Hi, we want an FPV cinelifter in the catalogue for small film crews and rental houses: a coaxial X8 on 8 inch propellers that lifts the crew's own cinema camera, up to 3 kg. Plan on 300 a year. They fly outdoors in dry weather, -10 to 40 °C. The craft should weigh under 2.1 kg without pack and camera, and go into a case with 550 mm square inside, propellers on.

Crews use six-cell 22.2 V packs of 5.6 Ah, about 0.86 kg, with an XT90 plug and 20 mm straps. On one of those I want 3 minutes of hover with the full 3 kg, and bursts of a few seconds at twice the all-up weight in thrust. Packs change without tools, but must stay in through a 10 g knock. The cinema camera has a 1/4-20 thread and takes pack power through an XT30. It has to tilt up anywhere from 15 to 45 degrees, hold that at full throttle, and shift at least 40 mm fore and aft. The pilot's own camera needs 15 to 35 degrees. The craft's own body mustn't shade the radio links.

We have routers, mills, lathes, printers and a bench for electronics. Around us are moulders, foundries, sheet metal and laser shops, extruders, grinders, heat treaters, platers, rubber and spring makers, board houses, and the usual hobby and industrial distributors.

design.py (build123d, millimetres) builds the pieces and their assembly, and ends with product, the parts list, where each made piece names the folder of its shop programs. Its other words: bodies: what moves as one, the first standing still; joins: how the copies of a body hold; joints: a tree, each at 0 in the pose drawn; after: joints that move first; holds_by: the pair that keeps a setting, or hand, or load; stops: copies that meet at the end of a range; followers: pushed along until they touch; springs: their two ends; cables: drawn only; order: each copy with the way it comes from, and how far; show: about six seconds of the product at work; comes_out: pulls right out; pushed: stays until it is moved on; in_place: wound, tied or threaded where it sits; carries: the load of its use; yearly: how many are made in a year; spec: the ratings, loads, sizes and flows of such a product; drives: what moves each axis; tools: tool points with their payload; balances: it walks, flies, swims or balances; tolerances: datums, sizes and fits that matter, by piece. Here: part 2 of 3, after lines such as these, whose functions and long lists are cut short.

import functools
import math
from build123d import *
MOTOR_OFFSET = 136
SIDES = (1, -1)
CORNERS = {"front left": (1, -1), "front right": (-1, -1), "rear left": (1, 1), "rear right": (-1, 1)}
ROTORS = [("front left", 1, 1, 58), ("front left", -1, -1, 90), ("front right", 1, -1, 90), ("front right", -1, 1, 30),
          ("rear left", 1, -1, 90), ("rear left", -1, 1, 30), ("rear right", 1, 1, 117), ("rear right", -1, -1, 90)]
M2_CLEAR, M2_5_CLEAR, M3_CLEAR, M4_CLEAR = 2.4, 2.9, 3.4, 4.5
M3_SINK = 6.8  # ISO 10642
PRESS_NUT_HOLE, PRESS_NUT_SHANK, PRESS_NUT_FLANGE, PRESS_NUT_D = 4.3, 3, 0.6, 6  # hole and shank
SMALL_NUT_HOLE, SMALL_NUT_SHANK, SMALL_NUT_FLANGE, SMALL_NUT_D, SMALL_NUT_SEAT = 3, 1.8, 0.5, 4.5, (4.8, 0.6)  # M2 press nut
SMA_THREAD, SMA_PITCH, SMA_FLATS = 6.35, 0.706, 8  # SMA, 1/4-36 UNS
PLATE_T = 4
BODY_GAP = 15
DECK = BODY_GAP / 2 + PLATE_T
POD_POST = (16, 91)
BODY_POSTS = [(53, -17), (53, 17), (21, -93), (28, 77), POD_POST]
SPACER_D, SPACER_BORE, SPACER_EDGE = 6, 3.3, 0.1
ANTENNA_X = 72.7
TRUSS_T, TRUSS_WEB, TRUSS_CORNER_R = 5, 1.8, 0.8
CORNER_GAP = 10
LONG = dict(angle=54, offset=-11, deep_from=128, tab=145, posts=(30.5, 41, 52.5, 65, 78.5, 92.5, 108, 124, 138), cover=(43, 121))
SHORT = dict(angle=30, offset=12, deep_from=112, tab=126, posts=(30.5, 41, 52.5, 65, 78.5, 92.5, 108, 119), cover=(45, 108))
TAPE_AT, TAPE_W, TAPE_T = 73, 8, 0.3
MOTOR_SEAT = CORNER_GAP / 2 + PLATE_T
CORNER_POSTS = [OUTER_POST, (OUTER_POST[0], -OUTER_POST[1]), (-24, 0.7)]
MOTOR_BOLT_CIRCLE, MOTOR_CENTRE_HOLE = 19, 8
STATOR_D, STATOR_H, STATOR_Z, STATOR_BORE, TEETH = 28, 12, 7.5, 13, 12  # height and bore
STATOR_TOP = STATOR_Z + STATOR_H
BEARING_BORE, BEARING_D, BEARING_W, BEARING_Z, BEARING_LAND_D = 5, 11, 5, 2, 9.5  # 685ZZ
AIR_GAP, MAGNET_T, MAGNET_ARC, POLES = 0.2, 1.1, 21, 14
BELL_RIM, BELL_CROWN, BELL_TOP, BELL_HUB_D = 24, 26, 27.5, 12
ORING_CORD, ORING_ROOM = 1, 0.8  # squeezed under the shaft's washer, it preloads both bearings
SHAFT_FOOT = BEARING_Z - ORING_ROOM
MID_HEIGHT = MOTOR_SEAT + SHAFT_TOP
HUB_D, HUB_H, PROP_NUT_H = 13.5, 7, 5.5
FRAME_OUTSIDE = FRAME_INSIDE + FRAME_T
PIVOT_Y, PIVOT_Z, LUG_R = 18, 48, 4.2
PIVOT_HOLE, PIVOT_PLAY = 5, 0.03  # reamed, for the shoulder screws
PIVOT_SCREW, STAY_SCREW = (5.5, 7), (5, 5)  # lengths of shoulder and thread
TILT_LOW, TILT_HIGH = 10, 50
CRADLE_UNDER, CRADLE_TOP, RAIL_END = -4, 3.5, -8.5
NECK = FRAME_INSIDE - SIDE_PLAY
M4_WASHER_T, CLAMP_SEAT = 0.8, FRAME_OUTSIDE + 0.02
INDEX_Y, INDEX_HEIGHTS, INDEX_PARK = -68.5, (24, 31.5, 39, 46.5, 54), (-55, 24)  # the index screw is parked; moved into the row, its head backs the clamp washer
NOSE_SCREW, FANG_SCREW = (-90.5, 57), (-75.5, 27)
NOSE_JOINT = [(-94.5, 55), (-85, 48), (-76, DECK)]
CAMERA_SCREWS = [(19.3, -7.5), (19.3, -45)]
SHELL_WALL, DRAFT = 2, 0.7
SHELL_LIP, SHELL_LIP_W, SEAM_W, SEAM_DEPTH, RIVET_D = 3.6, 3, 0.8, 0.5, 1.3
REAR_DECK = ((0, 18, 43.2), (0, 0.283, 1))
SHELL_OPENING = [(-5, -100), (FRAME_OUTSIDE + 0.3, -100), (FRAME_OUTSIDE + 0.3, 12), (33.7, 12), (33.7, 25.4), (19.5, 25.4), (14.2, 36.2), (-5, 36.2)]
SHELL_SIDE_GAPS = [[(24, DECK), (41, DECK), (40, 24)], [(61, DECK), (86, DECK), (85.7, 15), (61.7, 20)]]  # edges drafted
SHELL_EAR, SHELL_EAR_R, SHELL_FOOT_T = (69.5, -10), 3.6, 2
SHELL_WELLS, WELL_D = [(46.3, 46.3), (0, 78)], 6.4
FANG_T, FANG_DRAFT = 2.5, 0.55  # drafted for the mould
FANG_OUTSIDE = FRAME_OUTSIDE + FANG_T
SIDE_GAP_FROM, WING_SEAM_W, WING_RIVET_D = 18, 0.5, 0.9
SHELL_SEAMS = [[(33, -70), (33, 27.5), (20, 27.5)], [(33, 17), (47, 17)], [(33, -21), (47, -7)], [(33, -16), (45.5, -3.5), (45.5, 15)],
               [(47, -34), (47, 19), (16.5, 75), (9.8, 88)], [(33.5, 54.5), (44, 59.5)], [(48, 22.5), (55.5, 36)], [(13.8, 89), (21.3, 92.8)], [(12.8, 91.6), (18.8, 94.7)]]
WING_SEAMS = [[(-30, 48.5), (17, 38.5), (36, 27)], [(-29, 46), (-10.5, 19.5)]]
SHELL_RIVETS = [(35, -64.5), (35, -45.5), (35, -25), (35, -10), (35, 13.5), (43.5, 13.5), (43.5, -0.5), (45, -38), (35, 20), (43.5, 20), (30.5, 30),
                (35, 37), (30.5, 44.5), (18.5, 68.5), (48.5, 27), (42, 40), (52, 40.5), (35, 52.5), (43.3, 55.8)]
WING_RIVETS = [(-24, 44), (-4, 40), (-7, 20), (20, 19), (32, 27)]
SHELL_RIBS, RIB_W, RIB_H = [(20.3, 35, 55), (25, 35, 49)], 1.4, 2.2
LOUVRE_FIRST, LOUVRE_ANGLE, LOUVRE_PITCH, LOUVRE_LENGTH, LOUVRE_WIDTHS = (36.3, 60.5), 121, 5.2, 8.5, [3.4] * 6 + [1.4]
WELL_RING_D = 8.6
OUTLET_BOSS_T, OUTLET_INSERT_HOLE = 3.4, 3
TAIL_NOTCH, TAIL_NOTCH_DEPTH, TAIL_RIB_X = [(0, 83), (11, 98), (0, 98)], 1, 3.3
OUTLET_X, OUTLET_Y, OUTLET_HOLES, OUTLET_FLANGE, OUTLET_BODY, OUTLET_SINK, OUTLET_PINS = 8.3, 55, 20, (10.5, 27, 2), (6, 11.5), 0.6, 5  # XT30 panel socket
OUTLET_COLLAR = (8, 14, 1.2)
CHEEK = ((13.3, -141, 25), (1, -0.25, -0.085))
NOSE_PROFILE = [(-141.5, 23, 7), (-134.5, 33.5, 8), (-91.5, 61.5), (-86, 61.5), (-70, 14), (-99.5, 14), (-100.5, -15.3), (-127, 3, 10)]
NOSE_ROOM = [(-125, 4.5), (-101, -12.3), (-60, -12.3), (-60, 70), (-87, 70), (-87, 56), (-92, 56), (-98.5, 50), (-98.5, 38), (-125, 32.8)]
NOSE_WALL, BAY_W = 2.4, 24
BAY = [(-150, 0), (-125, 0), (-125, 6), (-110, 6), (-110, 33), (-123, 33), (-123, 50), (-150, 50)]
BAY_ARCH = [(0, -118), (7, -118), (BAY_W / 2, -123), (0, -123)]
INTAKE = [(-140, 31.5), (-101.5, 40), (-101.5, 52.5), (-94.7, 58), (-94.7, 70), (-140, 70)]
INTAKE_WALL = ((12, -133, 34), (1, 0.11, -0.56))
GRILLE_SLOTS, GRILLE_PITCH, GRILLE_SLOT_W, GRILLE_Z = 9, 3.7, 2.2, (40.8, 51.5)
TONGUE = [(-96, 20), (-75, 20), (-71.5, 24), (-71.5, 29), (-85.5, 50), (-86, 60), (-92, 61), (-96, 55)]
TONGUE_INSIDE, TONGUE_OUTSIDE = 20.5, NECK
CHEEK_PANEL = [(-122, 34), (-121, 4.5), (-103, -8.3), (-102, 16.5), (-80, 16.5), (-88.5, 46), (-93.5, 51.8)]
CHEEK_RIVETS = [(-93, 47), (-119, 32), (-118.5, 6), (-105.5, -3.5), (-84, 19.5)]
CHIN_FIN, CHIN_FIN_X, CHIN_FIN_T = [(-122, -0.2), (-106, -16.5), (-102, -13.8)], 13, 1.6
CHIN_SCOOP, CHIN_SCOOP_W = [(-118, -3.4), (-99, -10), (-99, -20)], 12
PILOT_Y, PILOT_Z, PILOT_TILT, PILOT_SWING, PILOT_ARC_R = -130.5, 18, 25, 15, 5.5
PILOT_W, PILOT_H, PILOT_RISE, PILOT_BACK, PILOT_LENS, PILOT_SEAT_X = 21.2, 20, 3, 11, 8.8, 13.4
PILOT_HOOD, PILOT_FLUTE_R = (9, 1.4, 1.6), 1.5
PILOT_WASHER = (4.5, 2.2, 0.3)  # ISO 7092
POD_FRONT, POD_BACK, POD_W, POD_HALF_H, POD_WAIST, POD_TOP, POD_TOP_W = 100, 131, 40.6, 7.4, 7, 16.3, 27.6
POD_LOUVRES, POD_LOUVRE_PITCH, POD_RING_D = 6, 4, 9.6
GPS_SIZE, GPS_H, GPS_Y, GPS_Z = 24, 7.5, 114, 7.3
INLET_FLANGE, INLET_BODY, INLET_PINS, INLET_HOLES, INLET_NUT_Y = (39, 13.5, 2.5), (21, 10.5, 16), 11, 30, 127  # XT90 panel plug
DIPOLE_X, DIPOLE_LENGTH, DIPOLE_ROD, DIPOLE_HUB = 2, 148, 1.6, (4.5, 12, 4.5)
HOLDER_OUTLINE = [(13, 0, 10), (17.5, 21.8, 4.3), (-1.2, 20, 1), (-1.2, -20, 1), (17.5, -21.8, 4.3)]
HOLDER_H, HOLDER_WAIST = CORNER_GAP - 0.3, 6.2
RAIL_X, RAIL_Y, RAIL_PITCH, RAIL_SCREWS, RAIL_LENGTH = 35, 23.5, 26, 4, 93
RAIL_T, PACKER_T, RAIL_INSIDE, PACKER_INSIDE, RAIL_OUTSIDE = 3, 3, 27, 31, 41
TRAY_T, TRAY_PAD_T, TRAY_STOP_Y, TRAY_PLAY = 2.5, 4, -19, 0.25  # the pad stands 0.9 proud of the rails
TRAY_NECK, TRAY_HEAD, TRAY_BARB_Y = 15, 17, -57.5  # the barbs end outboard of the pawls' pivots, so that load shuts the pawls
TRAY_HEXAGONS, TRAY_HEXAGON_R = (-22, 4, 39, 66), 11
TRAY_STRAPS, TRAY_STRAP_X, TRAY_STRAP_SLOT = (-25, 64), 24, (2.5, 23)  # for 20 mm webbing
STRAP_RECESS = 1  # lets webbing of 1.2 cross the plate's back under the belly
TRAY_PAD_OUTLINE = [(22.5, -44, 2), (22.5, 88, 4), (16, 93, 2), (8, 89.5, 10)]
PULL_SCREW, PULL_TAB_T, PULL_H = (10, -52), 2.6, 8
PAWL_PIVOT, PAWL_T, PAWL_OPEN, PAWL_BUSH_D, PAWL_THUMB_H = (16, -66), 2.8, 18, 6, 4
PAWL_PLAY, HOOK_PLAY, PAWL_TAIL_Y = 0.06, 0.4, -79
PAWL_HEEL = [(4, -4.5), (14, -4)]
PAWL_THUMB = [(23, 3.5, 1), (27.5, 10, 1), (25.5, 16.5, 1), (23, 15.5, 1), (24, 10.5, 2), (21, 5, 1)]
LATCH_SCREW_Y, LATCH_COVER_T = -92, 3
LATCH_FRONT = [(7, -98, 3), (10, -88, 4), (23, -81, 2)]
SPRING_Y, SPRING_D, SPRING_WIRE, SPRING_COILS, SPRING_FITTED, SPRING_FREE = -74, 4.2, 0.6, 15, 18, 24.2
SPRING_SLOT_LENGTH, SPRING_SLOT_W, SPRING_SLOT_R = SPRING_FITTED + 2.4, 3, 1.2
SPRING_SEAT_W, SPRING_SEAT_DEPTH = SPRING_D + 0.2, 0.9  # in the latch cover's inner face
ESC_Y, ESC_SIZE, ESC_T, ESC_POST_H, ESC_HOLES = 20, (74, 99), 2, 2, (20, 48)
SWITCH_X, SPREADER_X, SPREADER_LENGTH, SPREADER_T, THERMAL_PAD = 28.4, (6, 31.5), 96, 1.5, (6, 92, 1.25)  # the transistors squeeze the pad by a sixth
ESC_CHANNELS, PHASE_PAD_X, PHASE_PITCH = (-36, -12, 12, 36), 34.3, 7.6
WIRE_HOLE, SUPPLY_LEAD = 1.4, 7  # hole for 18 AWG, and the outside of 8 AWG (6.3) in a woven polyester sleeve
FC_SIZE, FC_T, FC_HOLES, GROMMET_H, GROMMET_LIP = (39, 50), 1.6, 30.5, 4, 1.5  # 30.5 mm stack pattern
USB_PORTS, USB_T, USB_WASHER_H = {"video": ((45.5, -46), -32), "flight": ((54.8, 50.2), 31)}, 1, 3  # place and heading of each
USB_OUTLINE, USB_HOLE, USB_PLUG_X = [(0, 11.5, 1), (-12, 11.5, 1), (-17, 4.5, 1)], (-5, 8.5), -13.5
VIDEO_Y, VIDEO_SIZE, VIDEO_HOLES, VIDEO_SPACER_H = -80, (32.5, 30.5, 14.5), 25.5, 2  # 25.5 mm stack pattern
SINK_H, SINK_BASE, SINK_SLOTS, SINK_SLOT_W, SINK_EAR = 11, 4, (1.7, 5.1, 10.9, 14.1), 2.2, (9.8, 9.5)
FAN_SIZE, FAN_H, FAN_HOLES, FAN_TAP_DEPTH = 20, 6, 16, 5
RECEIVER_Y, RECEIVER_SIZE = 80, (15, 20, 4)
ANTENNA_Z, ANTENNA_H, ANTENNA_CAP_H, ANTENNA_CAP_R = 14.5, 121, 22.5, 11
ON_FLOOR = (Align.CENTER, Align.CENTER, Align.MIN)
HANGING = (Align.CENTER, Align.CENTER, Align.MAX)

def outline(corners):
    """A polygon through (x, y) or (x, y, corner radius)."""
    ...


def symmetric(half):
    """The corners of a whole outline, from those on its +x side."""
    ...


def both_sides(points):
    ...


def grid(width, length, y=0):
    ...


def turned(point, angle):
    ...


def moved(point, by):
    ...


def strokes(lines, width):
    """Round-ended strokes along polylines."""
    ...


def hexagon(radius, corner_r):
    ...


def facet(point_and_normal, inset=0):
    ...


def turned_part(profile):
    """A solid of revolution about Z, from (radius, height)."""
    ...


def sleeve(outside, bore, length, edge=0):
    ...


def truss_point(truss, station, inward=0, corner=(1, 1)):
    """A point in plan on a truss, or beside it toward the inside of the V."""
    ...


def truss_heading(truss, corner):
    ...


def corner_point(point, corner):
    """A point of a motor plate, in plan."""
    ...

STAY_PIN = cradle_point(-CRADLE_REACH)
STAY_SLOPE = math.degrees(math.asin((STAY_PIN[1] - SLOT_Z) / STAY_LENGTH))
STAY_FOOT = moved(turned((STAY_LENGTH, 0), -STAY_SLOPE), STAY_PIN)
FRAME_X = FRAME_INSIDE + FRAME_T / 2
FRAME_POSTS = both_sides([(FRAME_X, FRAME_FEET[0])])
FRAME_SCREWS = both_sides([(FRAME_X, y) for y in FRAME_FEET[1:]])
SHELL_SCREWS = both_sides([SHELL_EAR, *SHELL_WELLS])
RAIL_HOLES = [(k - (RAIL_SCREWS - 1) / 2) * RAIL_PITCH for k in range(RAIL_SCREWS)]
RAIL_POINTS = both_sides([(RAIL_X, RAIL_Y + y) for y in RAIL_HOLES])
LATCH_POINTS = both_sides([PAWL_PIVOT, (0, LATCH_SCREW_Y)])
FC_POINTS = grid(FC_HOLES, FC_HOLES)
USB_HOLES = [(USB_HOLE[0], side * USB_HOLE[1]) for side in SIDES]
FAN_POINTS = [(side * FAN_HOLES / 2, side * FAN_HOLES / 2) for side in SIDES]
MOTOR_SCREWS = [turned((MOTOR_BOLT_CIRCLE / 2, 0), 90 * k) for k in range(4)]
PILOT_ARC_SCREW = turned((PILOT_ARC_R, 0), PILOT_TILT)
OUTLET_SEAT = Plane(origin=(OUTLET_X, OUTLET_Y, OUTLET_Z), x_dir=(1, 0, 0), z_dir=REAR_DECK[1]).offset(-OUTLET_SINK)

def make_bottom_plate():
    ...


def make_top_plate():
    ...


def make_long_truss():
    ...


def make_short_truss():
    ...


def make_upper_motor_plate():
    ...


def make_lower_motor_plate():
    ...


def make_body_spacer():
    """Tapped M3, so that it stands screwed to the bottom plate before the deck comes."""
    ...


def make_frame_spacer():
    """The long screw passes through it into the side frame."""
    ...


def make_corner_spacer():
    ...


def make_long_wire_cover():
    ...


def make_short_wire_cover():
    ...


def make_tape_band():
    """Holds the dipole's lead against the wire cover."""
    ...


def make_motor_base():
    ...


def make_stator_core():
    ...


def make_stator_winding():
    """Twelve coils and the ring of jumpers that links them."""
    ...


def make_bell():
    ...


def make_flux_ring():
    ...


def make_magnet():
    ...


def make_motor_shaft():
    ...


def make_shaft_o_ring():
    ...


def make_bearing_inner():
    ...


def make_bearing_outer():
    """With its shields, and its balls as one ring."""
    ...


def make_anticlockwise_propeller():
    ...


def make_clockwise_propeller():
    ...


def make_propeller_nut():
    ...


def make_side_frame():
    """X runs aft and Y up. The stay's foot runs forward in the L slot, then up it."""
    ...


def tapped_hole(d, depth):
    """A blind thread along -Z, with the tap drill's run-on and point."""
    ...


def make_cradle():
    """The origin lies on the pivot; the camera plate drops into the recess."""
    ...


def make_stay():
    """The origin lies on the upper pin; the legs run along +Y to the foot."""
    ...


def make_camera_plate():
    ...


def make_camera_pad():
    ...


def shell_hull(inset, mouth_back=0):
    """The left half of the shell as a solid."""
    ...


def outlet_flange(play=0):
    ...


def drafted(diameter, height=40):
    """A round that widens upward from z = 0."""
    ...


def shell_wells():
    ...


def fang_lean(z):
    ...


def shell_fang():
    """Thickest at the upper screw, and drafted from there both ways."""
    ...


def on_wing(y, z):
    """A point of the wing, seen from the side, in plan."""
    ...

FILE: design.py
def shell_moulding():
    """Air enters under the two wings, passes over the boards and leaves by the louvres."""
    hull, seat = shell_hull(0), OUTLET_SEAT.origin
    with BuildPart() as engraving:
        with BuildSketch(Plane.XY.offset(DECK + 6)):
            add(strokes(SHELL_SEAMS, SEAM_W))
            with Locations(*SHELL_RIVETS):
                Circle(RIVET_D / 2)
            add(strokes([[on_wing(*point) for point in seam] for seam in WING_SEAMS], WING_SEAM_W))
            with Locations(*[on_wing(*point) for point in WING_RIVETS]):
                Circle(WING_RIVET_D / 2)
            with Locations(SHELL_WELLS[1]):
                Circle(WELL_RING_D / 2)
        extrude(amount=60)
        add(shell_hull(SEAM_DEPTH), mode=Mode.SUBTRACT)
    with BuildPart() as bosses:
        with BuildSketch(Plane.XY.offset(seat.Z - 9)):
            with Locations((seat.X, seat.Y)):
                add(outlet_flange(1))
        extrude(amount=16, taper=-DRAFT)
        split(bisect_by=OUTLET_SEAT.offset(-OUTLET_BOSS_T))
        with Locations(*[(x, y, DECK) for x, y in SHELL_WELLS]):
            add(drafted(WELL_D + 2 * SHELL_WALL - 0.8))
        add(hull, mode=Mode.INTERSECT)
    with BuildPart() as dimples:
        with BuildSketch(Plane.XY.offset(DECK)):
            with Locations((seat.X, seat.Y)):
                add(outlet_flange(0.5))
        extrude(amount=40)
        split(bisect_by=OUTLET_SEAT)
    with BuildPart() as notch:
        with BuildSketch(Plane.XY.offset(DECK)):
            Polygon(*TAIL_NOTCH, align=None)
            with Locations((TAIL_RIB_X, TAIL_NOTCH[1][1])):
                Rectangle(RIB_W, 30, mode=Mode.SUBTRACT)
        extrude(amount=40)
        split(bisect_by=facet(REAR_DECK, TAIL_NOTCH_DEPTH))
    with BuildPart() as shell:
        add(hull)
        add(shell_hull(SHELL_LIP), mode=Mode.SUBTRACT)
        add(shell_hull(SHELL_WALL, SHELL_LIP_W), mode=Mode.SUBTRACT)
        with BuildSketch(Plane.YZ.offset(SIDE_GAP_FROM)):
            for gap in SHELL_SIDE_GAPS:
                Polygon(*gap, align=None)
        extrude(amount=50, mode=Mode.SUBTRACT)
        add(bosses.part)
        add([engraving.part, dimples.part, notch.part, *shell_wells()], mode=Mode.SUBTRACT)
        with BuildSketch(Plane.XY.offset(30)):
            Polygon(*SHELL_OPENING, align=None)
        extrude(amount=35, taper=-DRAFT, mode=Mode.SUBTRACT)
        # Louvres
        with BuildSketch(Plane.XY.offset(DECK + 7)):
            for k, width in enumerate(LOUVRE_WIDTHS):
                with Locations(Location(moved(turned((k * LOUVRE_PITCH + (width - LOUVRE_WIDTHS[0]) / 2, 0), LOUVRE_ANGLE), LOUVRE_FIRST), LOUVRE_ANGLE)):
                    Rectangle(width, LOUVRE_LENGTH)
        extrude(amount=20, taper=-DRAFT, mode=Mode.SUBTRACT)
        # Ribs on the rear deck
        on_deck = lambda y, up: (y, REAR_DECK[0][2] - REAR_DECK[1][1] * (y - REAR_DECK[0][1]) + up)
        for x, front, back in SHELL_RIBS:
            with BuildSketch(Plane.YZ.offset(x)):
                Polygon(on_deck(front, -0.5), on_deck(back, -0.5), on_deck(back - 1.5, RIB_H), on_deck(front + 0.1, 0.3), align=None)
            extrude(amount=RIB_W / 2, both=True)
        # Opening for the power outlet
        with Locations((seat.X, seat.Y - 0.6, seat.Z)):
            Box(OUTLET_BODY[0] + 0.6, OUTLET_BODY[1] + 1.4, 16, mode=Mode.SUBTRACT)
        # Ear, screw holes and the fang that reaches down the side frame
        with BuildSketch(Plane.XY.offset(DECK)):
            add(strokes([[SHELL_EAR, (SHELL_EAR[0] - 2, SHELL_EAR[1])]], 2 * SHELL_EAR_R))
        extrude(amount=SHELL_FOOT_T)
        with Locations(*[(x, y, DECK) for x, y in (SHELL_EAR, *SHELL_WELLS)]):
            Cylinder(M3_CLEAR / 2, SHELL_FOOT_T, align=ON_FLOOR, mode=Mode.SUBTRACT)
        add(shell_fang())
        mirror(about=Plane.YZ)
    return shell.part


def shell_drillings():
    """Place, diameter and depth of the holes that are drilled in the moulding; each goes in along its -Z."""
    outlets = [Pos((side - 1) * OUTLET_X, 0, 0) * Location(OUTLET_SEAT) * Pos(0, end * OUTLET_HOLES / 2, 0) for side in SIDES for end in SIDES]
    fangs = [(place, d, FANG_T + 1) for point, d in ((NOSE_SCREW, M4_CLEAR), (FANG_SCREW, M3_CLEAR)) for place in outward(FANG_OUTSIDE, *point, Pos())]
    return [(place, OUTLET_INSERT_HOLE, OUTLET_BOSS_T + 1.5) for place in outlets] + fangs


def make_shell():
    with BuildPart() as shell:
        add(shell_moulding())
        for place, diameter, depth in shell_drillings():
            with Locations(place):
                Cylinder(diameter / 2, depth, align=HANGING, mode=Mode.SUBTRACT)
    return shell.part


def nose_slab(profile, side):
    """A side profile, from the middle plane out to the plane given."""
    with BuildPart() as slab:
        with BuildSketch(Plane.YZ):
            add(outline(profile))
        extrude(amount=40)
        split(bisect_by=side, keep=Keep.BOTTOM)
    return slab.part


def make_nose():
    """Two cheeks that guard the pilot camera, with the ribbed intake for the video cooler between them."""
    pivot = (PILOT_Y, PILOT_Z)
    arc = [moved(turned((PILOT_ARC_R, 0), angle), pivot) for angle in (-PILOT_SWING + 2, 0, PILOT_SWING - 2)]
    solid = nose_slab(NOSE_PROFILE, facet(CHEEK))
    with BuildPart() as engraving:
        with BuildSketch(Plane.YZ):
            add(outline(CHEEK_PANEL))
        extrude(amount=40)
        split(bisect_by=facet(CHEEK, SEAM_DEPTH), keep=Keep.TOP)
        with BuildSketch(Plane.YZ):
            with Locations(*CHEEK_RIVETS):
                Circle(RIVET_D / 2)
        extrude(amount=40)
        split(bisect_by=facet(CHEEK, 2 * SEAM_DEPTH), keep=Keep.TOP)
    with BuildPart() as nose:
        add(solid)
        add(engraving.part, mode=Mode.SUBTRACT)
        add(nose_slab(NOSE_ROOM, facet(CHEEK, NOSE_WALL)), mode=Mode.SUBTRACT)
        add(nose_slab(BAY, Plane.YZ.offset(BAY_W / 2)), mode=Mode.SUBTRACT)
        add(nose_slab(INTAKE, facet(INTAKE_WALL)), mode=Mode.SUBTRACT)
        with BuildSketch(Plane.XY.offset(PILOT_Z)):
            Polygon(*BAY_ARCH, align=None)
        extrude(amount=30, mode=Mode.SUBTRACT)
        # Grille
        with BuildSketch(Plane.XZ.offset(104)):
            with Locations((0, sum(GRILLE_Z) / 2)):
                with GridLocations(GRILLE_PITCH, 0, GRILLE_SLOTS, 1):
                    Rectangle(GRILLE_SLOT_W, GRILLE_Z[1] - GRILLE_Z[0])
        extrude(amount=-9, mode=Mode.SUBTRACT)
        # Chin
        add(nose_slab(CHIN_SCOOP, Plane.YZ.offset(CHIN_SCOOP_W / 2)), mode=Mode.SUBTRACT)
        with BuildSketch(Plane.YZ.offset(CHIN_FIN_X)):
            Polygon(*CHIN_FIN, align=None)
        extrude(amount=CHIN_FIN_T / 2, both=True)
        # Tongue that lies inside the side frame, with two heat-set inserts
        with BuildSketch(Plane.YZ.offset(TONGUE_OUTSIDE)):
            Polygon((NOSE_JOINT[0][0] - 0.3, 70), *[(y - 0.3, z - 0.3) for y, z in NOSE_JOINT], (-60, DECK), (-60, 70), align=None)
        extrude(amount=20, mode=Mode.SUBTRACT)
        add(nose_slab(TONGUE, Plane.YZ.offset(TONGUE_OUTSIDE)).split(Plane.YZ.offset(TONGUE_INSIDE)))
        with BuildSketch(Plane.YZ.offset(TONGUE_OUTSIDE)):
            for point, d in ((NOSE_SCREW, 4), (FANG_SCREW, 3)):
                with Locations(point):
                    Circle((d + 1) / 2)
        extrude(amount=-6, mode=Mode.SUBTRACT)
        # Pad, pivot hole and arc slot for the pilot camera
        with BuildSketch(Plane.YZ.offset(PILOT_W / 2 + 0.1)):
            add(strokes([[pivot, arc[1]]], 9))
        extrude(amount=PILOT_SEAT_X - PILOT_W / 2 - 0.1)
        with BuildSketch(Plane.YZ.offset(PILOT_SEAT_X)):
            add(strokes([[pivot, arc[0], arc[2], pivot]], 5.4))
        extrude(amount=8, mode=Mode.SUBTRACT)
        with BuildSketch(Plane.YZ):
            add(strokes([arc], M2_CLEAR))
            with Locations(pivot):
                Circle(M2_CLEAR / 2)
        extrude(amount=PILOT_SEAT_X, mode=Mode.SUBTRACT)
        mirror(about=Plane.YZ)
    return nose.part


def make_tail_pod():
    """Holds the power inlet below and the satellite receiver above; its rings go over the rear spacers."""
    with BuildPart() as pod:
        with BuildSketch(Plane.XZ.offset(-POD_FRONT)):
            Polygon((0, -POD_HALF_H), (POD_W / 2, -POD_HALF_H), (POD_W / 2, POD_WAIST), (POD_TOP_W / 2, POD_TOP), (0, POD_TOP), align=None)
        extrude(amount=POD_FRONT - POD_BACK)
        chamfer(pod.edges().filter_by(Axis.X).group_by(Axis.Z)[-1].sort_by(Axis.Y)[-1], 2)
        with BuildSketch():
            add(strokes([[POD_POST, (POD_POST[0] - 0.6, POD_FRONT + 2)]], POD_RING_D))
            with Locations(POD_POST):
                Circle(SPACER_D / 2 + 0.15, mode=Mode.SUBTRACT)
        extrude(amount=POD_HALF_H, both=True)
        # Tunnel for the inlet and its leads, screw hole and nut slot
        with Locations((0, (POD_FRONT + POD_BACK) / 2, 0)):
            Box(INLET_BODY[0] + 0.6, POD_BACK - POD_FRONT + 4, INLET_BODY[1] + 0.6, mode=Mode.SUBTRACT)
        with Locations((INLET_HOLES / 2, POD_BACK, 0)):
            Cylinder(M2_5_CLEAR / 2, 20, rotation=(90, 0, 0), mode=Mode.SUBTRACT)
        with Locations((INLET_HOLES / 2 - 3, INLET_NUT_Y, 0)):
            Box(12, 2.4, 5.3, align=(Align.MIN, Align.MAX, Align.CENTER), mode=Mode.SUBTRACT)
        # The receiver slides in from the front, under three lips
        with Locations((0, GPS_Y + GPS_SIZE / 2 + 0.2, GPS_Z)):
            Box(GPS_SIZE + 0.4, 30, GPS_H + 0.2, align=(Align.CENTER, Align.MAX, Align.MIN), mode=Mode.SUBTRACT)
        with BuildSketch(Plane.XY.offset(GPS_Z + GPS_H)):
            edge, back = GPS_SIZE / 2 - 0.3, GPS_Y + GPS_SIZE / 2
            Polygon((0, POD_FRONT), (edge, POD_FRONT), (edge, GPS_Y - 5), (edge - 1.8, GPS_Y - 3.5), (edge - 1.8, GPS_Y + 3.5), (edge, GPS_Y + 5), (edge, back),
                    (7, back), (5.5, back - 1.8), (0, back - 1.8), align=None)
        extrude(amount=5, mode=Mode.SUBTRACT)
        # Louvres in the shoulder and grooves in the side
        with Locations((POD_W / 2, GPS_Y + 1, POD_WAIST + 1.5)):
            with GridLocations(0, POD_LOUVRE_PITCH, 1, POD_LOUVRES):
                Box(11, 2, 10, align=ON_FLOOR, mode=Mode.SUBTRACT)
        with Locations(*[(POD_W / 2, GPS_Y - 2, z) for z in (-3.5, 0, 3.5)]):
            Box(1.6, 18, 1.4, mode=Mode.SUBTRACT)
        mirror(about=Plane.YZ)
    return pod.part


def make_dipole_holder():
    with BuildPart() as holder:
        with BuildSketch():
            add(outline(HOLDER_OUTLINE))
            with Locations(*CORNER_POSTS[:2]):
                Circle(SPACER_D / 2 + 0.15, mode=Mode.SUBTRACT)
        extrude(amount=HOLDER_H / 2, both=True)
        # Room for the heads of the motor screws
        for side in SIDES:
            with BuildSketch(Plane.XY.offset(side * HOLDER_WAIST / 2)):
                Circle(MOTOR_BOLT_CIRCLE / 2 + 3.4)
                Rectangle(40, 8)
            extrude(amount=side * HOLDER_H, mode=Mode.SUBTRACT)
        # The dipole slides in from the inboard side and is bonded
        with BuildSketch(Plane.XZ):
            add(strokes([[(DIPOLE_X, 0), (-5, 0)]], DIPOLE_ROD + 0.3))
        extrude(amount=30, both=True, mode=Mode.SUBTRACT)
        with Locations((DIPOLE_X + DIPOLE_HUB[0] / 2, 0, 0)):
            Box(10, DIPOLE_HUB[1] + 0.4, HOLDER_H, align=(Align.MAX, Align.CENTER, Align.CENTER), mode=Mode.SUBTRACT)
    return holder.part


# ---------------------------------------------------------------- Battery quick release

def make_battery_rail():
    """The origin lies on the row of screws; the countersinks face -Z."""
    with BuildPart() as rail:
        with BuildSketch():
            with Locations(((RAIL_INSIDE + RAIL_OUTSIDE) / 2 - RAIL_X, 0)):
                RectangleRounded(RAIL_OUTSIDE - RAIL_INSIDE, RAIL_LENGTH, 1.5)
        extrude(amount=RAIL_T)
        with Locations(*[Pos(0, y) * Rot(180, 0, 0) for y in RAIL_HOLES]):
            CounterSinkHole(M3_CLEAR / 2, M3_SINK / 2, counter_sink_angle=90)
    return rail.part


def make_rail_packer():
    """Spaces the rail off the bottom plate; its toe stops the battery plate."""
    inside, outside, toe, end, stop = PACKER_INSIDE - RAIL_X, RAIL_OUTSIDE - RAIL_X, RAIL_INSIDE + 0.5 - RAIL_X, RAIL_LENGTH / 2, TRAY_STOP_Y - RAIL_Y
    with BuildPart() as packer:
        with BuildSketch():
            add(outline([(toe, -end, 1), (outside, -end, 1.5), (outside, end, 1.5), (inside + 1.5, end), (inside, end - 4), (inside, stop, 1.05), (toe, stop, 0.9)]))
            with Locations(*[(0, y) for y in RAIL_HOLES]):
                Circle(M3_CLEAR / 2, mode=Mode.SUBTRACT)
        extrude(amount=PACKER_T / 2, both=True)
    return packer.part


def tray_hexagons():
    return [Pos(0, y) * hexagon(TRAY_HEXAGON_R, 2) for y in TRAY_HEXAGONS]


def strap_recesses():
    """From one strap slot across to the other."""
    return [Pos(0, y, TRAY_T) * Rectangle(2 * TRAY_STRAP_X, TRAY_STRAP_SLOT[1] - TRAY_STRAP_SLOT[0]) for y in TRAY_STRAPS]


def make_battery_plate():
    """Slides in from the rear; the pawls catch behind its barbed head."""
    wide, narrow, recesses = PACKER_INSIDE - TRAY_PLAY, RAIL_INSIDE + 0.2, strap_recesses()
    with BuildPart() as plate:
        with BuildSketch():
            add(outline(symmetric([(TRAY_NECK - 0.5, TRAY_BARB_Y - 3.6), (TRAY_HEAD, TRAY_BARB_Y - 0.6), (TRAY_HEAD, TRAY_BARB_Y), (TRAY_NECK - 1, TRAY_BARB_Y, 1.05),
                                   (TRAY_NECK - 1, TRAY_BARB_Y + 2.6, 1.05), (TRAY_NECK, TRAY_BARB_Y + 4, 1.05), (TRAY_NECK, -49, 2), (narrow, -44, 6), (narrow, TRAY_STOP_Y, 1.05),
                                   (wide, TRAY_STOP_Y, 1.3), (wide, 76, 4), (23, 88, 4), *TRAY_PAD_OUTLINE[2:]])))
            add(tray_hexagons(), mode=Mode.SUBTRACT)
            with Locations(*both_sides([(TRAY_STRAP_X, y) for y in TRAY_STRAPS])):
                SlotOverall(TRAY_STRAP_SLOT[1], TRAY_STRAP_SLOT[0], rotation=90, mode=Mode.SUBTRACT)
        extrude(amount=TRAY_T)
        for recess in recesses:
            extrude(recess, amount=-STRAP_RECESS, mode=Mode.SUBTRACT)
        with Locations(*[(x, y, TRAY_T) for x, y in both_sides([PULL_SCREW])]):
            CounterBoreHole(SMALL_NUT_HOLE / 2, SMALL_NUT_SEAT[0] / 2, SMALL_NUT_SEAT[1])
    return plate.part


def make_battery_pad():
    with BuildPart() as pad:
        with BuildSketch():
            add(outline(symmetric(TRAY_PAD_OUTLINE)))
            add(tray_hexagons(), mode=Mode.SUBTRACT)
        extrude(amount=TRAY_PAD_T)
    return pad.part


def make_battery_stop():
    """A raised loop ahead of the pad: the pack butts against it, and a finger pushes the plate out by it."""
    y = PULL_SCREW[1]
    with BuildPart() as stop:
        with BuildSketch():
            with Locations((0, y)):
                SlotCenterToCenter(2 * PULL_SCREW[0], 5.6)
        extrude(amount=-PULL_TAB_T)
        with BuildSketch(Plane.YZ):
            Polygon((y - 7, 0), (y + 5, 0), (y + 5, -PULL_H), (y + 3, -PULL_H), (y - 7, -2.5), align=None)
        extrude(amount=6.5, both=True)
        with BuildSketch():
            with Locations((0, y - 1)):
                RectangleRounded(8.5, 7, 1)
            with Locations(*both_sides([PULL_SCREW])):
                Circle(M2_CLEAR / 2)
        extrude(amount=-10, mode=Mode.SUBTRACT)
    return stop.part


def make_left_pawl():
    """The origin lies on the pivot. The tail takes the spring, the hook the battery plate, and the thumb pad hangs down."""
    tail, spring, end = SPRING_FITTED / 2 - PAWL_PIVOT[0], SPRING_Y - PAWL_PIVOT[1], PAWL_TAIL_Y - PAWL_PIVOT[1]
    neck, barb, arm = TRAY_NECK - PAWL_PIVOT[0], TRAY_BARB_Y + HOOK_PLAY - PAWL_PIVOT[1], TRAY_HEAD + 0.6 - PAWL_PIVOT[0]
    with BuildPart() as pawl:
        with BuildSketch():
            add(outline([(tail, end, 1), (tail + 3.5, end, 1), (0, -5, 2), PAWL_HEEL[0], (*PAWL_HEEL[1], 3), *PAWL_THUMB[:4], (20, 7, 3), (6.2, 4, 2),
                         (5.8, barb + 5.5, 1), (2.5, barb + 5.5), (neck, barb + 1.2), (neck, barb), (arm + 1, barb, 1.05), (arm + 1, 4.3, 1.05), (-4.3, 4.3, 3), (-4.3, -2.5, 2), (tail, spring + 3, 1)]))
            Circle(PAWL_BUSH_D / 2, mode=Mode.SUBTRACT)
        extrude(amount=PAWL_T)
        with BuildSketch():
            add(outline(PAWL_THUMB))
        extrude(amount=-PAWL_THUMB_H)
    return pawl.part


def make_right_pawl():
    with BuildPart() as pawl:
        add(mirror(make_left_pawl(), about=Plane.YZ, mode=Mode.PRIVATE))
    return pawl.part


def make_pawl_bush():
    return sleeve(PAWL_BUSH_D - PAWL_PLAY, SPACER_BORE, PACKER_T)


def make_latch_block():
    """Spaces the latch cover off the bottom plate; its back edge stops the shut pawls, and its two horns the open ones."""
    (x0, y0), (x1, y1) = [moved(turned(point, -PAWL_OPEN), PAWL_PIVOT) for point in PAWL_HEEL]
    horn = [(x, y0 + (y1 - y0) * (x - x0) / (x1 - x0)) for x in (LATCH_FRONT[-1][0], 19.5)]
    with BuildPart() as block:
        with BuildSketch():
            add(outline(symmetric([*LATCH_FRONT, *horn, (18, PAWL_TAIL_Y, 1.5)])))
            with Locations((0, LATCH_SCREW_Y)):
                Circle(M3_CLEAR / 2, mode=Mode.SUBTRACT)
        extrude(amount=PACKER_T)
    return block.part


def spring_seat():
    with BuildSketch() as seat:
        with Locations((0, SPRING_Y)):
            RectangleRounded(SPRING_SLOT_LENGTH, SPRING_SEAT_W, SPRING_SLOT_R)
    return seat.sketch


def make_latch_cover():
    """Its seat guides the spring along its whole length, against the bottom plate; the slot under it is too narrow to let the spring out."""
    x, y = PAWL_PIVOT
    with BuildPart() as cover:
        with BuildSketch():
            add(outline(symmetric([*LATCH_FRONT, (LATCH_FRONT[-1][0], y - 2, 2), (x + 3.5, y + 4.3, 2), (x - 3.5, y + 4.3, 2), (x - 7, y - 2, 2)])))
            with Locations((0, SPRING_Y)):
                RectangleRounded(SPRING_SLOT_LENGTH, SPRING_SLOT_W, SPRING_SLOT_R, mode=Mode.SUBTRACT)
            with Locations(*both_sides([PAWL_PIVOT])):
                Circle(M3_CLEAR / 2, mode=Mode.SUBTRACT)
        extrude(amount=LATCH_COVER_T)
        with BuildSketch(Plane.XY.offset(LATCH_COVER_T)):
            add(spring_seat())
        extrude(amount=-SPRING_SEAT_DEPTH, mode=Mode.SUBTRACT)
        with Locations(Pos(0, LATCH_SCREW_Y) * Rot(180, 0, 0)):
            CounterSinkHole(M3_CLEAR / 2, M3_SINK / 2, counter_sink_angle=90)
    return cover.part


def make_latch_spring():
    """Pushes the tails apart with 10 N; a thumb opens each pawl by pushing its pad forward with 3 to 6 N."""
    return sleeve(SPRING_D, SPRING_D - 2 * SPRING_WIRE, SPRING_FITTED)


# ---------------------------------------------------------------- Electronics

def bare_board(corners, holes, hole_d, thickness):
    with BuildPart() as board:
        with BuildSketch():
            add(outline(corners))
            with Locations(*holes):
                Circle(hole_d / 2, mode=Mode.SUBTRACT)
        extrude(amount=thickness)
    return board.part


def make_motor_controller():
    width, length = ESC_SIZE
    phases = [(PHASE_PAD_X, y + k * PHASE_PITCH) for y in ESC_CHANNELS for k in (-1, 0, 1)]
    with BuildPart() as board:
        add(bare_board(symmetric([(width / 2, -length / 2, 2), (width / 2, length / 2, 2)]), grid(*ESC_HOLES), 3.2, ESC_T))
        with Locations(*both_sides(phases)):
            Hole(WIRE_HOLE / 2)
    return board.part

def make_heat_spreader():
    """Lies under one row of the motor controller's transistors; the inner edge keeps clear of the soldered leads."""
    (inside, outside), end, screw = SPREADER_X, SPREADER_LENGTH / 2, ESC_HOLES[1] / 2
    edge = [(inside + 4, -end, 2), (inside + 4, -screw - 10, 4), (inside, -screw - 4, 4), (inside, 4 - screw, 4), (inside + 4, 10 - screw, 4)]
    with BuildPart() as spreader:
        with BuildSketch():
            add(outline([(outside, end, 2), (outside, -end, 2), *edge, *[(x, -y, r) for x, y, r in reversed(edge)]]))
            with Locations(*[(ESC_HOLES[0] / 2, side * screw) for side in SIDES]):
                Circle(M3_CLEAR / 2, mode=Mode.SUBTRACT)
        extrude(amount=SPREADER_T)
    return spreader.part


def make_thermal_pad():
    with BuildPart() as pad:
        Box(*THERMAL_PAD, align=ON_FLOOR)
    return pad.part


def make_flight_controller():
    width, length = FC_SIZE
    return bare_board(symmetric([(width / 2, -length / 2, 3), (width / 2, length / 2, 3)]), FC_POINTS, 4, FC_T)


def make_usb_board():
    return bare_board([*USB_OUTLINE, *[(x, -y, r) for x, y, r in reversed(USB_OUTLINE)]], USB_HOLES, 2.2, USB_T)


def make_grommet():
    groove, top = GROMMET_H + FC_T, GROMMET_H + FC_T + GROMMET_LIP
    return turned_part([(1.5, 0), (3, 0), (3, GROMMET_H), (2, GROMMET_H), (2, groove), (2.7, groove), (2.7, top), (1.5, top)])


def make_video_unit():
    with BuildPart() as unit:
        with BuildSketch():
            RectangleRounded(*VIDEO_SIZE[:2], 2)
            with GridLocations(VIDEO_HOLES, VIDEO_HOLES, 2, 2):
                Circle(M2_CLEAR / 2, mode=Mode.SUBTRACT)
        extrude(amount=VIDEO_SIZE[2])
    return unit.part


def sink_ears():
    """The four corners, cut down to the base for the screws."""
    with BuildSketch() as ears:
        with Locations(*grid(2 * SINK_EAR[0] + 10, 2 * SINK_EAR[1] + 10)):
            RectangleRounded(10, 10, 2.2)
    return ears.sketch


def make_heat_sink():
    with BuildPart() as sink:
        with BuildSketch():
            RectangleRounded(*VIDEO_SIZE[:2], 2)
        extrude(amount=SINK_H)
        with BuildSketch(Plane.XY.offset(SINK_BASE)):
            with Locations(*both_sides([(x, 0) for x in SINK_SLOTS])):
                Rectangle(SINK_SLOT_W, VIDEO_SIZE[1])
            add(sink_ears())
        extrude(amount=SINK_H, mode=Mode.SUBTRACT)
        with GridLocations(VIDEO_HOLES, VIDEO_HOLES, 2, 2):
            Hole(M2_CLEAR / 2)
        with Locations(*[(x, y, SINK_H) for x, y in FAN_POINTS]):
            add(tapped_hole(2, FAN_TAP_DEPTH), mode=Mode.SUBTRACT)
    return sink.part


def make_fan():
    with BuildPart() as fan:
        with BuildSketch():
            RectangleRounded(FAN_SIZE, FAN_SIZE, 1.5)
            Circle(FAN_SIZE / 2 - 0.8, mode=Mode.SUBTRACT)
            Circle(5)
            with PolarLocations(7, 7):
                Rectangle(6, 1.6, rotation=25)
            with GridLocations(FAN_HOLES, FAN_HOLES, 2, 2):
                Circle(1.1, mode=Mode.SUBTRACT)
        extrude(amount=FAN_H)
    return fan.part


def make_pilot_camera():
    """The origin lies on the pivot; it looks along -Y."""
    with BuildPart() as camera:
        with BuildSketch(Plane.XZ.offset(-PILOT_BACK)):
            with Locations((0, PILOT_RISE)):
                RectangleRounded(PILOT_W, PILOT_H, 3)
        extrude(amount=PILOT_BACK + 2.5)
        with BuildSketch(Plane.XZ.offset(2.5)):
            with Locations((0, PILOT_RISE)):
                RectangleRounded(PILOT_H, PILOT_H + 0.6, 7.5)
        extrude(amount=PILOT_LENS - 3.3)
        with BuildSketch(Plane.XZ.offset(PILOT_LENS - 0.8)):
            with Locations((0, PILOT_RISE)):
                Circle(8.6)
                Circle(7, mode=Mode.SUBTRACT)
        extrude(amount=0.8)
        # Hood above and below the lens, and four flutes along the barrel
        with BuildSketch(Plane.XZ.offset(PILOT_LENS - 0.8)):
            with Locations(*[(0, PILOT_RISE + side * (PILOT_H + 0.6 - PILOT_HOOD[1]) / 2) for side in SIDES]):
                RectangleRounded(*PILOT_HOOD[:2], 0.6)
        extrude(amount=PILOT_HOOD[2])
        with BuildSketch(Plane.XZ.offset(2.5)):
            with Locations((0, PILOT_RISE)):
                with PolarLocations(PILOT_H / 2 + PILOT_FLUTE_R, 4, 45):
                    Circle(PILOT_FLUTE_R)
        extrude(amount=PILOT_LENS, mode=Mode.SUBTRACT)
        with Locations(*[Pos(side * PILOT_W / 2, *point) * Rot(0, side * 90, 0) for side in SIDES for point in ((0, 0), PILOT_ARC_SCREW)]):
            Cylinder(1, 4, align=HANGING, mode=Mode.SUBTRACT)
    return camera.part


def make_pilot_lens():
    with BuildPart() as lens:
        with BuildSketch(Plane.XZ):
            with BuildLine():
                Polyline((0, 1.2), (0, 0), (7, 0), (7, 0.4))
                RadiusArc((7, 0.4), (0, 1.2), -31)
            make_face()
        revolve(axis=Axis.Z)
    return lens.part


def make_video_antenna():
    """A faceted cap on a coaxial stalk, standing on its SMA plug."""
    foot, waist = ANTENNA_H - ANTENNA_CAP_H, ANTENNA_H - 11.5
    with BuildPart() as cap:
        for z, size in ((foot, 8), (waist, 2 * ANTENNA_CAP_R), (ANTENNA_H, 9.6)):
            with BuildSketch(Plane.XY.offset(z)):
                Rectangle(size, size)
        loft(ruled=True)
        with BuildSketch():
            RegularPolygon(ANTENNA_CAP_R + 0.3, 4)
        extrude(amount=ANTENNA_H, mode=Mode.INTERSECT)
    with BuildPart() as antenna:
        add(turned_part([(0, 7), (3.2, 7), (3.2, 13), (2.6, 15), (2.3, 26), (1.6, 26.5), (1.6, foot + 1), (0, foot + 1)]))
        add(cap.part)
    return antenna.part


def hexagon_nut(flats, bore, height, solid_from=None):
    with BuildPart() as nut:
        with BuildSketch():
            RegularPolygon(flats / 2, 6, major_radius=False)
        extrude(amount=height)
        Cylinder(bore / 2, solid_from or height, align=ON_FLOOR, mode=Mode.SUBTRACT)
    return nut.part


def make_antenna_plug():
    return hexagon_nut(SMA_FLATS, SMA_THREAD, 7, 4.5)


def make_antenna_socket():
    """An angled bulkhead socket; the origin lies on its shoulder and the lead leaves along -X."""
    with BuildPart() as socket:
        Cylinder(SMA_THREAD / 2, ANTENNA_Z + 4.5 - BODY_GAP / 2, align=ON_FLOOR)
        with BuildSketch():
            RegularPolygon(SMA_FLATS / 2, 6, major_radius=False)
        extrude(amount=-2)
        Box(6, 6, 8, align=HANGING)
        with Locations((-5, 0, -5)):
            Cylinder(1.4, 6, rotation=(0, 90, 0))
    return socket.part


def make_dipole():
    with BuildPart() as dipole:
        Box(*DIPOLE_HUB)
        Cylinder(DIPOLE_ROD / 2, DIPOLE_LENGTH - 2, rotation=(90, 0, 0))
        with Locations(*[Rot(side * 90, 0, 0) * Pos(0, 0, DIPOLE_LENGTH / 2) for side in SIDES]):
            add(turned_part([(0, -11), (0.8, -11), (1.7, -9), (1.7, -1.2), (0.9, 0), (0, 0)]))
    return dipole.part


def make_gps_receiver():
    with BuildPart() as receiver:
        with BuildSketch():
            RectangleRounded(GPS_SIZE, GPS_SIZE, 2)
        extrude(amount=GPS_H)
    return receiver.part


def make_control_receiver():
    with BuildPart() as receiver:
        Box(*RECEIVER_SIZE, align=ON_FLOOR)
    return receiver.part


def make_power_inlet():
    """The origin lies under the flange; the mouth faces +Z."""
    width, height, depth = INLET_BODY
    with BuildPart() as inlet:
        with BuildSketch():
            RectangleRounded(*INLET_FLANGE[:2], 1.5)
            with GridLocations(INLET_HOLES, 0, 2, 1):
                Circle(M2_5_CLEAR / 2, mode=Mode.SUBTRACT)
        extrude(amount=INLET_FLANGE[2])
        Box(width, height, depth, align=HANGING)
        with BuildSketch(Plane.XY.offset(INLET_FLANGE[2])):
            w, h = width / 2 - 1, height / 2 - 1
            Polygon((-w, -h), (w - 2.5, -h), (w, 2.5 - h), (w, h - 2.5), (w - 2.5, h), (-w, h), align=None)
            with GridLocations(INLET_PINS, 0, 2, 1):
                Circle(2.25, mode=Mode.SUBTRACT)
        extrude(amount=-11, mode=Mode.SUBTRACT)
    return inlet.part


def make_power_outlet():
    """The origin lies under the flange; the mouth faces +Z."""
    with BuildPart() as outlet:
        with BuildSketch():
            add(outlet_flange())
            with GridLocations(0, OUTLET_HOLES, 1, 2):
                Circle(M2_CLEAR / 2, mode=Mode.SUBTRACT)
        extrude(amount=OUTLET_FLANGE[2])
        Box(*OUTLET_BODY, 6, align=HANGING)
        with Locations((0, 0, OUTLET_FLANGE[2])):
            Box(*OUTLET_COLLAR, align=ON_FLOOR)
        with BuildSketch(Plane.XY.offset(OUTLET_FLANGE[2])):
            with GridLocations(0, OUTLET_PINS, 1, 2):
                Circle(2.1)
            Rectangle(2.4, OUTLET_PINS)
            with GridLocations(0, OUTLET_PINS, 1, 2):
                Circle(1, mode=Mode.SUBTRACT)
        extrude(amount=6)
    return outlet.part


# ---------------------------------------------------------------- Fasteners

def socket_screw(d, length, head, key, key_depth):
    """head: its profile from the shank round to the axis."""
    with BuildPart() as screw:
        add(turned_part([(0, -length), (0.38 * d, -length), (d / 2, 0.12 * d - length), *head]))
        with BuildSketch(Plane.XY.offset(head[-1][1])):
            RegularPolygon(key / 2, 6, major_radius=False)
        extrude(amount=-key_depth, mode=Mode.SUBTRACT)
    return screw.part


def button_screw(d, length):
    """ISO 7380."""
    r, h = 0.95 * d, 0.55 * d
    with BuildPart() as screw:
        with BuildSketch(Plane.XZ):
            with BuildLine():
                Polyline((0.42 * r, h), (0, h), (0, -length), (0.38 * d, -length), (d / 2, 0.12 * d - length), (d / 2, 0), (r, 0), (r, 0.15 * h))
                RadiusArc((r, 0.15 * h), (0.42 * r, h), -1.2 * r)
            make_face()
        revolve(axis=Axis.Z)
        with BuildSketch(Plane.XY.offset(h)):
            RegularPolygon({2.5: 1.5, 3: 2, 4: 2.5}[d] / 2, 6, major_radius=False)
        extrude(amount=-0.65 * h, mode=Mode.SUBTRACT)
    return screw.part


def shoulder_screw(shoulder, threaded):
    """A button head, a ground shoulder and an M4 thread. The origin lies on the shoulder's end, which seats."""
    with BuildPart() as screw:
        with Locations((0, 0, shoulder)):
            add(button_screw(4, shoulder + threaded))
        Cylinder((PIVOT_HOLE - PIVOT_PLAY) / 2, shoulder, align=ON_FLOOR)
    return screw.part


def countersunk_screw(length):
    """ISO 10642, M3."""
    return socket_screw(3, length, [(1.5, -1.86), (3.36, 0), (0, 0)], 2, 1.1)


def cap_screw(d, length):
    """ISO 4762."""
    r = {2: 1.9, 3: 2.75}[d]
    return socket_screw(d, length, [(d / 2, 0), (r, 0), (r, 0.9 * d), (r - 0.1 * d, d), (0, d)], {2: 1.5, 3: 2.5}[d], d / 2)


def knurled_nut(d, hole, length, flange_t, flange_d):
    """The flange lies on z = 0 and the knurled shank points down."""
    shank = hole / 2 + 0.02  # the knurl's teeth stand 0.15 proud and cut their own way
    return turned_part([(d / 2, -length), (shank - 0.2, -length), (shank, 0.4 - length), (shank, 0), (flange_d / 2, 0), (flange_d / 2, flange_t), (d / 2, flange_t)])


def make_press_nut():
    return knurled_nut(3, PRESS_NUT_HOLE, PRESS_NUT_SHANK, PRESS_NUT_FLANGE, PRESS_NUT_D)


def make_small_press_nut():
    return knurled_nut(2, SMALL_NUT_HOLE, SMALL_NUT_SHANK, SMALL_NUT_FLANGE, SMALL_NUT_D)


def heat_set_insert(d, length):
    return turned_part([(d / 2, -length), (d / 2 + 0.5, -length), (d / 2 + 0.5, 0), (d / 2, 0)])


# ---------------------------------------------------------------- Places of the copies

UP, DOWN, FORE, AFT = (0, 0, 1), (0, 0, -1), (0, -1, 0), (0, 1, 0)
CRAFT = Pos(0, 0, MID_HEIGHT)
FLIP = Rot(180, 0, 0)


def at(x, y, z):
    return CRAFT * Pos(x, y, z)


def upright(points, z):
    return [at(x, y, z) for x, y in points]


def inverted(points, z):
    return [at(x, y, z) * FLIP for x, y in points]


def outward(x, y, z, base=CRAFT):
    """A left and a right place, each with its Z pointing away from the middle plane."""
    return [base * Pos(side * x, y, z) * Rot(0, side * 90, 0) for side in SIDES]


def truss_places(truss):
    return [at(*truss_point(truss, 0, corner=corner), 0) * Rot(0, 0, truss_heading(truss, corner)) * Rot(90, 0, 0) for corner in CORNERS.values()]


def cover_place(truss, corner, station):
    """On the inner face of a truss, with Y toward the inside of the V and Z along it."""
    face, inside, along = (Vector(truss_point(truss, station + s, TRUSS_T / 2 + t, corner)) for s, t in ((0, 0), (0, 1), (1, 0)))
    return CRAFT * Location(Plane(origin=face, x_dir=(inside - face).cross(along - face), z_dir=along - face))


def corner_place(corner, z):
    mirrored = Rot(180, 0, 0) if corner[0] != corner[1] else Rot(0, 0, 0)
    return at(corner[0] * MOTOR_OFFSET, corner[1] * MOTOR_OFFSET, z) * Rot(0, 0, math.degrees(math.atan2(corner[1], corner[0]))) * mirrored


def motor_place(corner, level):
    x, y = CORNERS[corner]
    return at(x * MOTOR_OFFSET, y * MOTOR_OFFSET, level * MOTOR_SEAT) * Rot(0, 0, 45) * Rot(90 - 90 * level, 0, 0)


def propeller_places(hand):
    return [at(CORNERS[corner][0] * MOTOR_OFFSET, CORNERS[corner][1] * MOTOR_OFFSET, level * (MOTOR_SEAT + BELL_TOP + HUB_H / 2)) * Rot(0, 0, parked)
            for corner, level, spin, parked in ROTORS if spin == hand]


MOTORS = [motor_place(corner, level) for corner, level, _, _ in ROTORS]
BEARINGS = [motor * Pos(0, 0, z) for motor in MOTORS for z in (BEARING_Z, STATOR_TOP - BEARING_W)]
REAR_CORNERS = [corner for corner in CORNERS.values() if corner[1] > 0]
CORNER_POINTS = [corner_point(post, corner) for corner in CORNERS.values() for post in CORNER_POSTS]
CRADLE = at(0, PIVOT_Y, PIVOT_Z) * Rot(-TILT_LOW, 0, 0)
STAY = at(0, *STAY_PIN) * Rot(-STAY_SLOPE, 0, 0)
PILOT = at(0, PILOT_Y, PILOT_Z) * Rot(-PILOT_TILT, 0, 0)
PILOT_SEATS = [place for point in ((0, 0), PILOT_ARC_SCREW) for place in outward(PILOT_SEAT_X, *point, PILOT)]
OUTLETS = [CRAFT * Pos((side - 1) * OUTLET_X, 0, 0) * Location(OUTLET_SEAT) for side in SIDES]
OUTLET_SCREWS = [outlet * Pos(0, end * OUTLET_HOLES / 2, 0) for outlet in OUTLETS for end in SIDES]
INLET = at(0, POD_BACK, 0) * Rot(-90, 0, 0)
ANTENNAS = both_sides([(ANTENNA_X, 0)])
FANG_SEAT = FANG_OUTSIDE - fang_lean(FANG_SCREW[1] + M3_SINK / 2)
USB_Z = -BODY_GAP / 2 + USB_WASHER_H
LATCH_Z = -DECK - PACKER_T - LATCH_COVER_T
SPRING_Z = -DECK - SPRING_D / 2 - 0.05

if __name__ == "__main__":
    long_truss, short_truss, upper_motor_plate, lower_motor_plate = make_long_truss(), make_short_truss(), make_upper_motor_plate(), make_lower_motor_plate()
    body_spacer, corner_spacer, press_nut, small_press_nut = make_body_spacer(), make_corner_spacer(), make_press_nut(), make_small_press_nut()
    long_cover, short_cover, tape_band = make_long_wire_cover(), make_short_wire_cover(), make_tape_band()
    frame_spacer, shaft_o_ring, pivot_screw, stay_screw = make_frame_spacer(), make_shaft_o_ring(), shoulder_screw(*PIVOT_SCREW), shoulder_screw(*STAY_SCREW)
    motor_base, stator_core, stator_winding, bearing_inner, bearing_outer = make_motor_base(), make_stator_core(), make_stator_winding(), make_bearing_inner(), make_bearing_outer()
    bell, flux_ring, magnet, motor_shaft, propeller_nut = make_bell(), make_flux_ring(), make_magnet(), make_motor_shaft(), make_propeller_nut()
    anticlockwise, clockwise = make_anticlockwise_propeller(), make_clockwise_propeller()
    side_frame, battery_rail, rail_packer, pawl_bush, grommet = make_side_frame(), make_battery_rail(), make_rail_packer(), make_pawl_bush(), make_grommet()
    dipole_holder, dipole, power_outlet, heat_spreader, thermal_pad = make_dipole_holder(), make_dipole(), make_power_outlet(), make_heat_spreader(), make_thermal_pad()
    video_antenna, antenna_plug, antenna_socket, usb_board = make_video_antenna(), make_antenna_plug(), make_antenna_socket(), make_usb_board()
    m3_washer, m4_washer, sma_washer, sma_nut = sleeve(7, 3.2, 0.5), sleeve(9, 4.3, M4_WASHER_T), sleeve(10, 6.5, 0.5), hexagon_nut(SMA_FLATS, SMA_THREAD, 2)
    m3_lock_nut, m2_5_nut, m2_washer = hexagon_nut(5.5, 3, 4), hexagon_nut(5, 2.5, 2), sleeve(*PILOT_WASHER)
    esc_post, video_spacer, usb_spacer = sleeve(6, 3.2, ESC_POST_H), sleeve(4, 2.2, VIDEO_SPACER_H), sleeve(4, 2.2, USB_WASHER_H)
    m2_insert, m3_insert, m4_insert = heat_set_insert(2, 3), heat_set_insert(3, 4), heat_set_insert(4, 4)
    button = {size: button_screw(*size) for size in ((2.5, 10), (3, 5), (3, 6), (3, 8), (3, 10), (3, 12), (3, 20), (4, 10), (4, 12))}
    sunk = {length: countersunk_screw(length) for length in (8, 10, 14, 30)}
    cap = {size: cap_screw(*size) for size in ((2, 5), (2, 6), (2, 8), (2, 10), (2, 25), (3, 10))}

    assembly = Compound(children=[
        at(0, 0, -DECK) * make_bottom_plate(),  # Bottom plate-1
        at(0, 0, BODY_GAP / 2) * make_top_plate(),  # Top plate-1
        *[place * long_truss for place in truss_places(LONG)],  # Long truss
        *[place * short_truss for place in truss_places(SHORT)],  # Short truss
        *[place * body_spacer for place in upright(both_sides(BODY_POSTS), -BODY_GAP / 2)],  # Body spacer
        *[place * frame_spacer for place in upright(FRAME_POSTS, -BODY_GAP / 2)],  # Frame spacer
        *[place * sunk[10] for place in inverted(both_sides(BODY_POSTS), -DECK) + upright(both_sides(BODY_POSTS), DECK)],  # Body screw
        *[place * sunk[30] for place in inverted(FRAME_POSTS, -DECK)],  # Long body screw
        *[place * press_nut for place in inverted(SHELL_SCREWS + FC_POINTS, BODY_GAP / 2)],  # Press nut
        *[place * press_nut for place in upright(RAIL_POINTS + LATCH_POINTS, -BODY_GAP / 2)],  # Press nut
        *[place * press_nut for place in upright(CORNER_POINTS, MOTOR_SEAT)],  # Press nut
        *[corner_place(corner, MOTOR_SEAT - PLATE_T / 2) * upper_motor_plate for corner in CORNERS.values()],  # Upper motor plate
        *[corner_place(corner, PLATE_T / 2 - MOTOR_SEAT) * lower_motor_plate for corner in CORNERS.values()],  # Lower motor plate
        *[place * corner_spacer for place in upright(CORNER_POINTS, -CORNER_GAP / 2)],  # Corner spacer
        *[place * button[3, 20] for place in inverted(CORNER_POINTS, -MOTOR_SEAT)],  # Corner screw
        *[cover_place(LONG, corner, sum(LONG["cover"]) / 2) * long_cover for corner in CORNERS.values()],  # Long wire cover
        *[cover_place(SHORT, corner, sum(SHORT["cover"]) / 2) * short_cover for corner in CORNERS.values()],  # Short wire cover
        *[cover_place(SHORT, corner, TAPE_AT) * tape_band for corner in REAR_CORNERS],  # Tape band

        *[motor * motor_base for motor in MOTORS],  # Motor base
        *[motor * Pos(0, 0, STATOR_Z) * stator_core for motor in MOTORS],  # Stator core
        *[motor * Pos(0, 0, STATOR_Z) * stator_winding for motor in MOTORS],  # Stator winding
        *[place * bearing_outer for place in BEARINGS],  # Bearing outer ring
        *[place * bearing_inner for place in BEARINGS],  # Bearing inner ring
        *[motor * bell for motor in MOTORS],  # Rotor bell
        *[motor * flux_ring for motor in MOTORS],  # Flux ring
        *[motor * Rot(0, 0, 360 * k / POLES) * magnet for motor in MOTORS for k in range(POLES)],  # Magnet
        *[motor * motor_shaft for motor in MOTORS],  # Motor shaft
        *[motor * Pos(0, 0, SHAFT_FOOT + ORING_ROOM / 2) * shaft_o_ring for motor in MOTORS],  # Shaft O-ring
        *[motor * Pos(0, 0, SHAFT_FOOT) * FLIP * m3_washer for motor in MOTORS],  # Shaft washer
        *[motor * Pos(0, 0, SHAFT_FOOT - 0.5) * FLIP * button[3, 6] for motor in MOTORS],  # Shaft screw, thread lock
        *[motor * Pos(x, y, -PLATE_T) * FLIP * button[3, 8] for motor in MOTORS for x, y in MOTOR_SCREWS],  # Motor screw, thread lock
        *[place * anticlockwise for place in propeller_places(1)],  # Anticlockwise propeller
        *[place * clockwise for place in propeller_places(-1)],  # Clockwise propeller
        *[motor * Pos(0, 0, BELL_TOP + HUB_H) * propeller_nut for motor in MOTORS],  # Propeller nut

        *[CRAFT * Location(Plane.YZ.offset(side * FRAME_X)) * side_frame for side in SIDES],  # Side frame
        *[place * button[3, 10] for place in inverted(FRAME_SCREWS, BODY_GAP / 2)],  # Side frame screw
        *[place * button[3, 5] for place in outward(FRAME_OUTSIDE, *INDEX_PARK)],  # Index screw
        CRADLE * make_cradle(),  # Cradle-1
        CRADLE * Pos(0, 0, CRADLE_TOP) * make_camera_plate(),  # Camera plate-1
        CRADLE * Pos(0, 0, CRADLE_TOP) * make_camera_pad(),  # Camera pad-1
        *[CRADLE * Pos(x, y, CRADLE_TOP) * sunk[8] for x, y in both_sides(CAMERA_SCREWS)],  # Camera plate screw
        *[place * pivot_screw for place in outward(NECK, PIVOT_Y, PIVOT_Z)],  # Pivot screw, thread lock
        STAY * make_stay(),  # Stay-1
        *[place * stay_screw for place in outward(NECK, *STAY_PIN)],  # Stay screw, thread lock
        *[place * m4_washer for place in outward(CLAMP_SEAT, *STAY_FOOT)],  # Clamp washer
        *[place * button[4, 10] for place in outward(CLAMP_SEAT + M4_WASHER_T, *STAY_FOOT)],  # Clamp screw

        CRAFT * make_shell(),  # Shell-1
        *[place * button[3, 6] for place in upright(SHELL_SCREWS, DECK + SHELL_FOOT_T)],  # Shell screw
        *[place * power_outlet for place in OUTLETS],  # Power outlet
        *[place * m2_insert for place in OUTLET_SCREWS],  # Outlet insert
        *[place * Pos(0, 0, OUTLET_FLANGE[2]) * cap[2, 5] for place in OUTLET_SCREWS],  # Outlet screw
        CRAFT * make_nose(),  # Nose-1
        *[place * m4_insert for place in outward(TONGUE_OUTSIDE, *NOSE_SCREW)],  # Upper nose insert
        *[place * m3_insert for place in outward(TONGUE_OUTSIDE, *FANG_SCREW)],  # Lower nose insert
        *[place * button[4, 12] for place in outward(FANG_OUTSIDE, *NOSE_SCREW)],  # Upper nose screw
        *[place * button[3, 12] for place in outward(FANG_SEAT, *FANG_SCREW)],  # Lower nose screw
        PILOT * make_pilot_camera(),  # Pilot camera-1
        PILOT * Pos(0, 0.8 - PILOT_LENS, PILOT_RISE) * Rot(90, 0, 0) * make_pilot_lens(),  # Pilot lens-1
        *[place * m2_washer for place in PILOT_SEATS],  # Pilot camera washer
        *[place * Pos(0, 0, PILOT_WASHER[2]) * cap[2, 6] for place in PILOT_SEATS],  # Pilot camera screw
        CRAFT * make_tail_pod(),  # Tail pod-1
        at(0, GPS_Y, GPS_Z) * make_gps_receiver(),  # GPS receiver-1
        INLET * make_power_inlet(),  # Power inlet-1
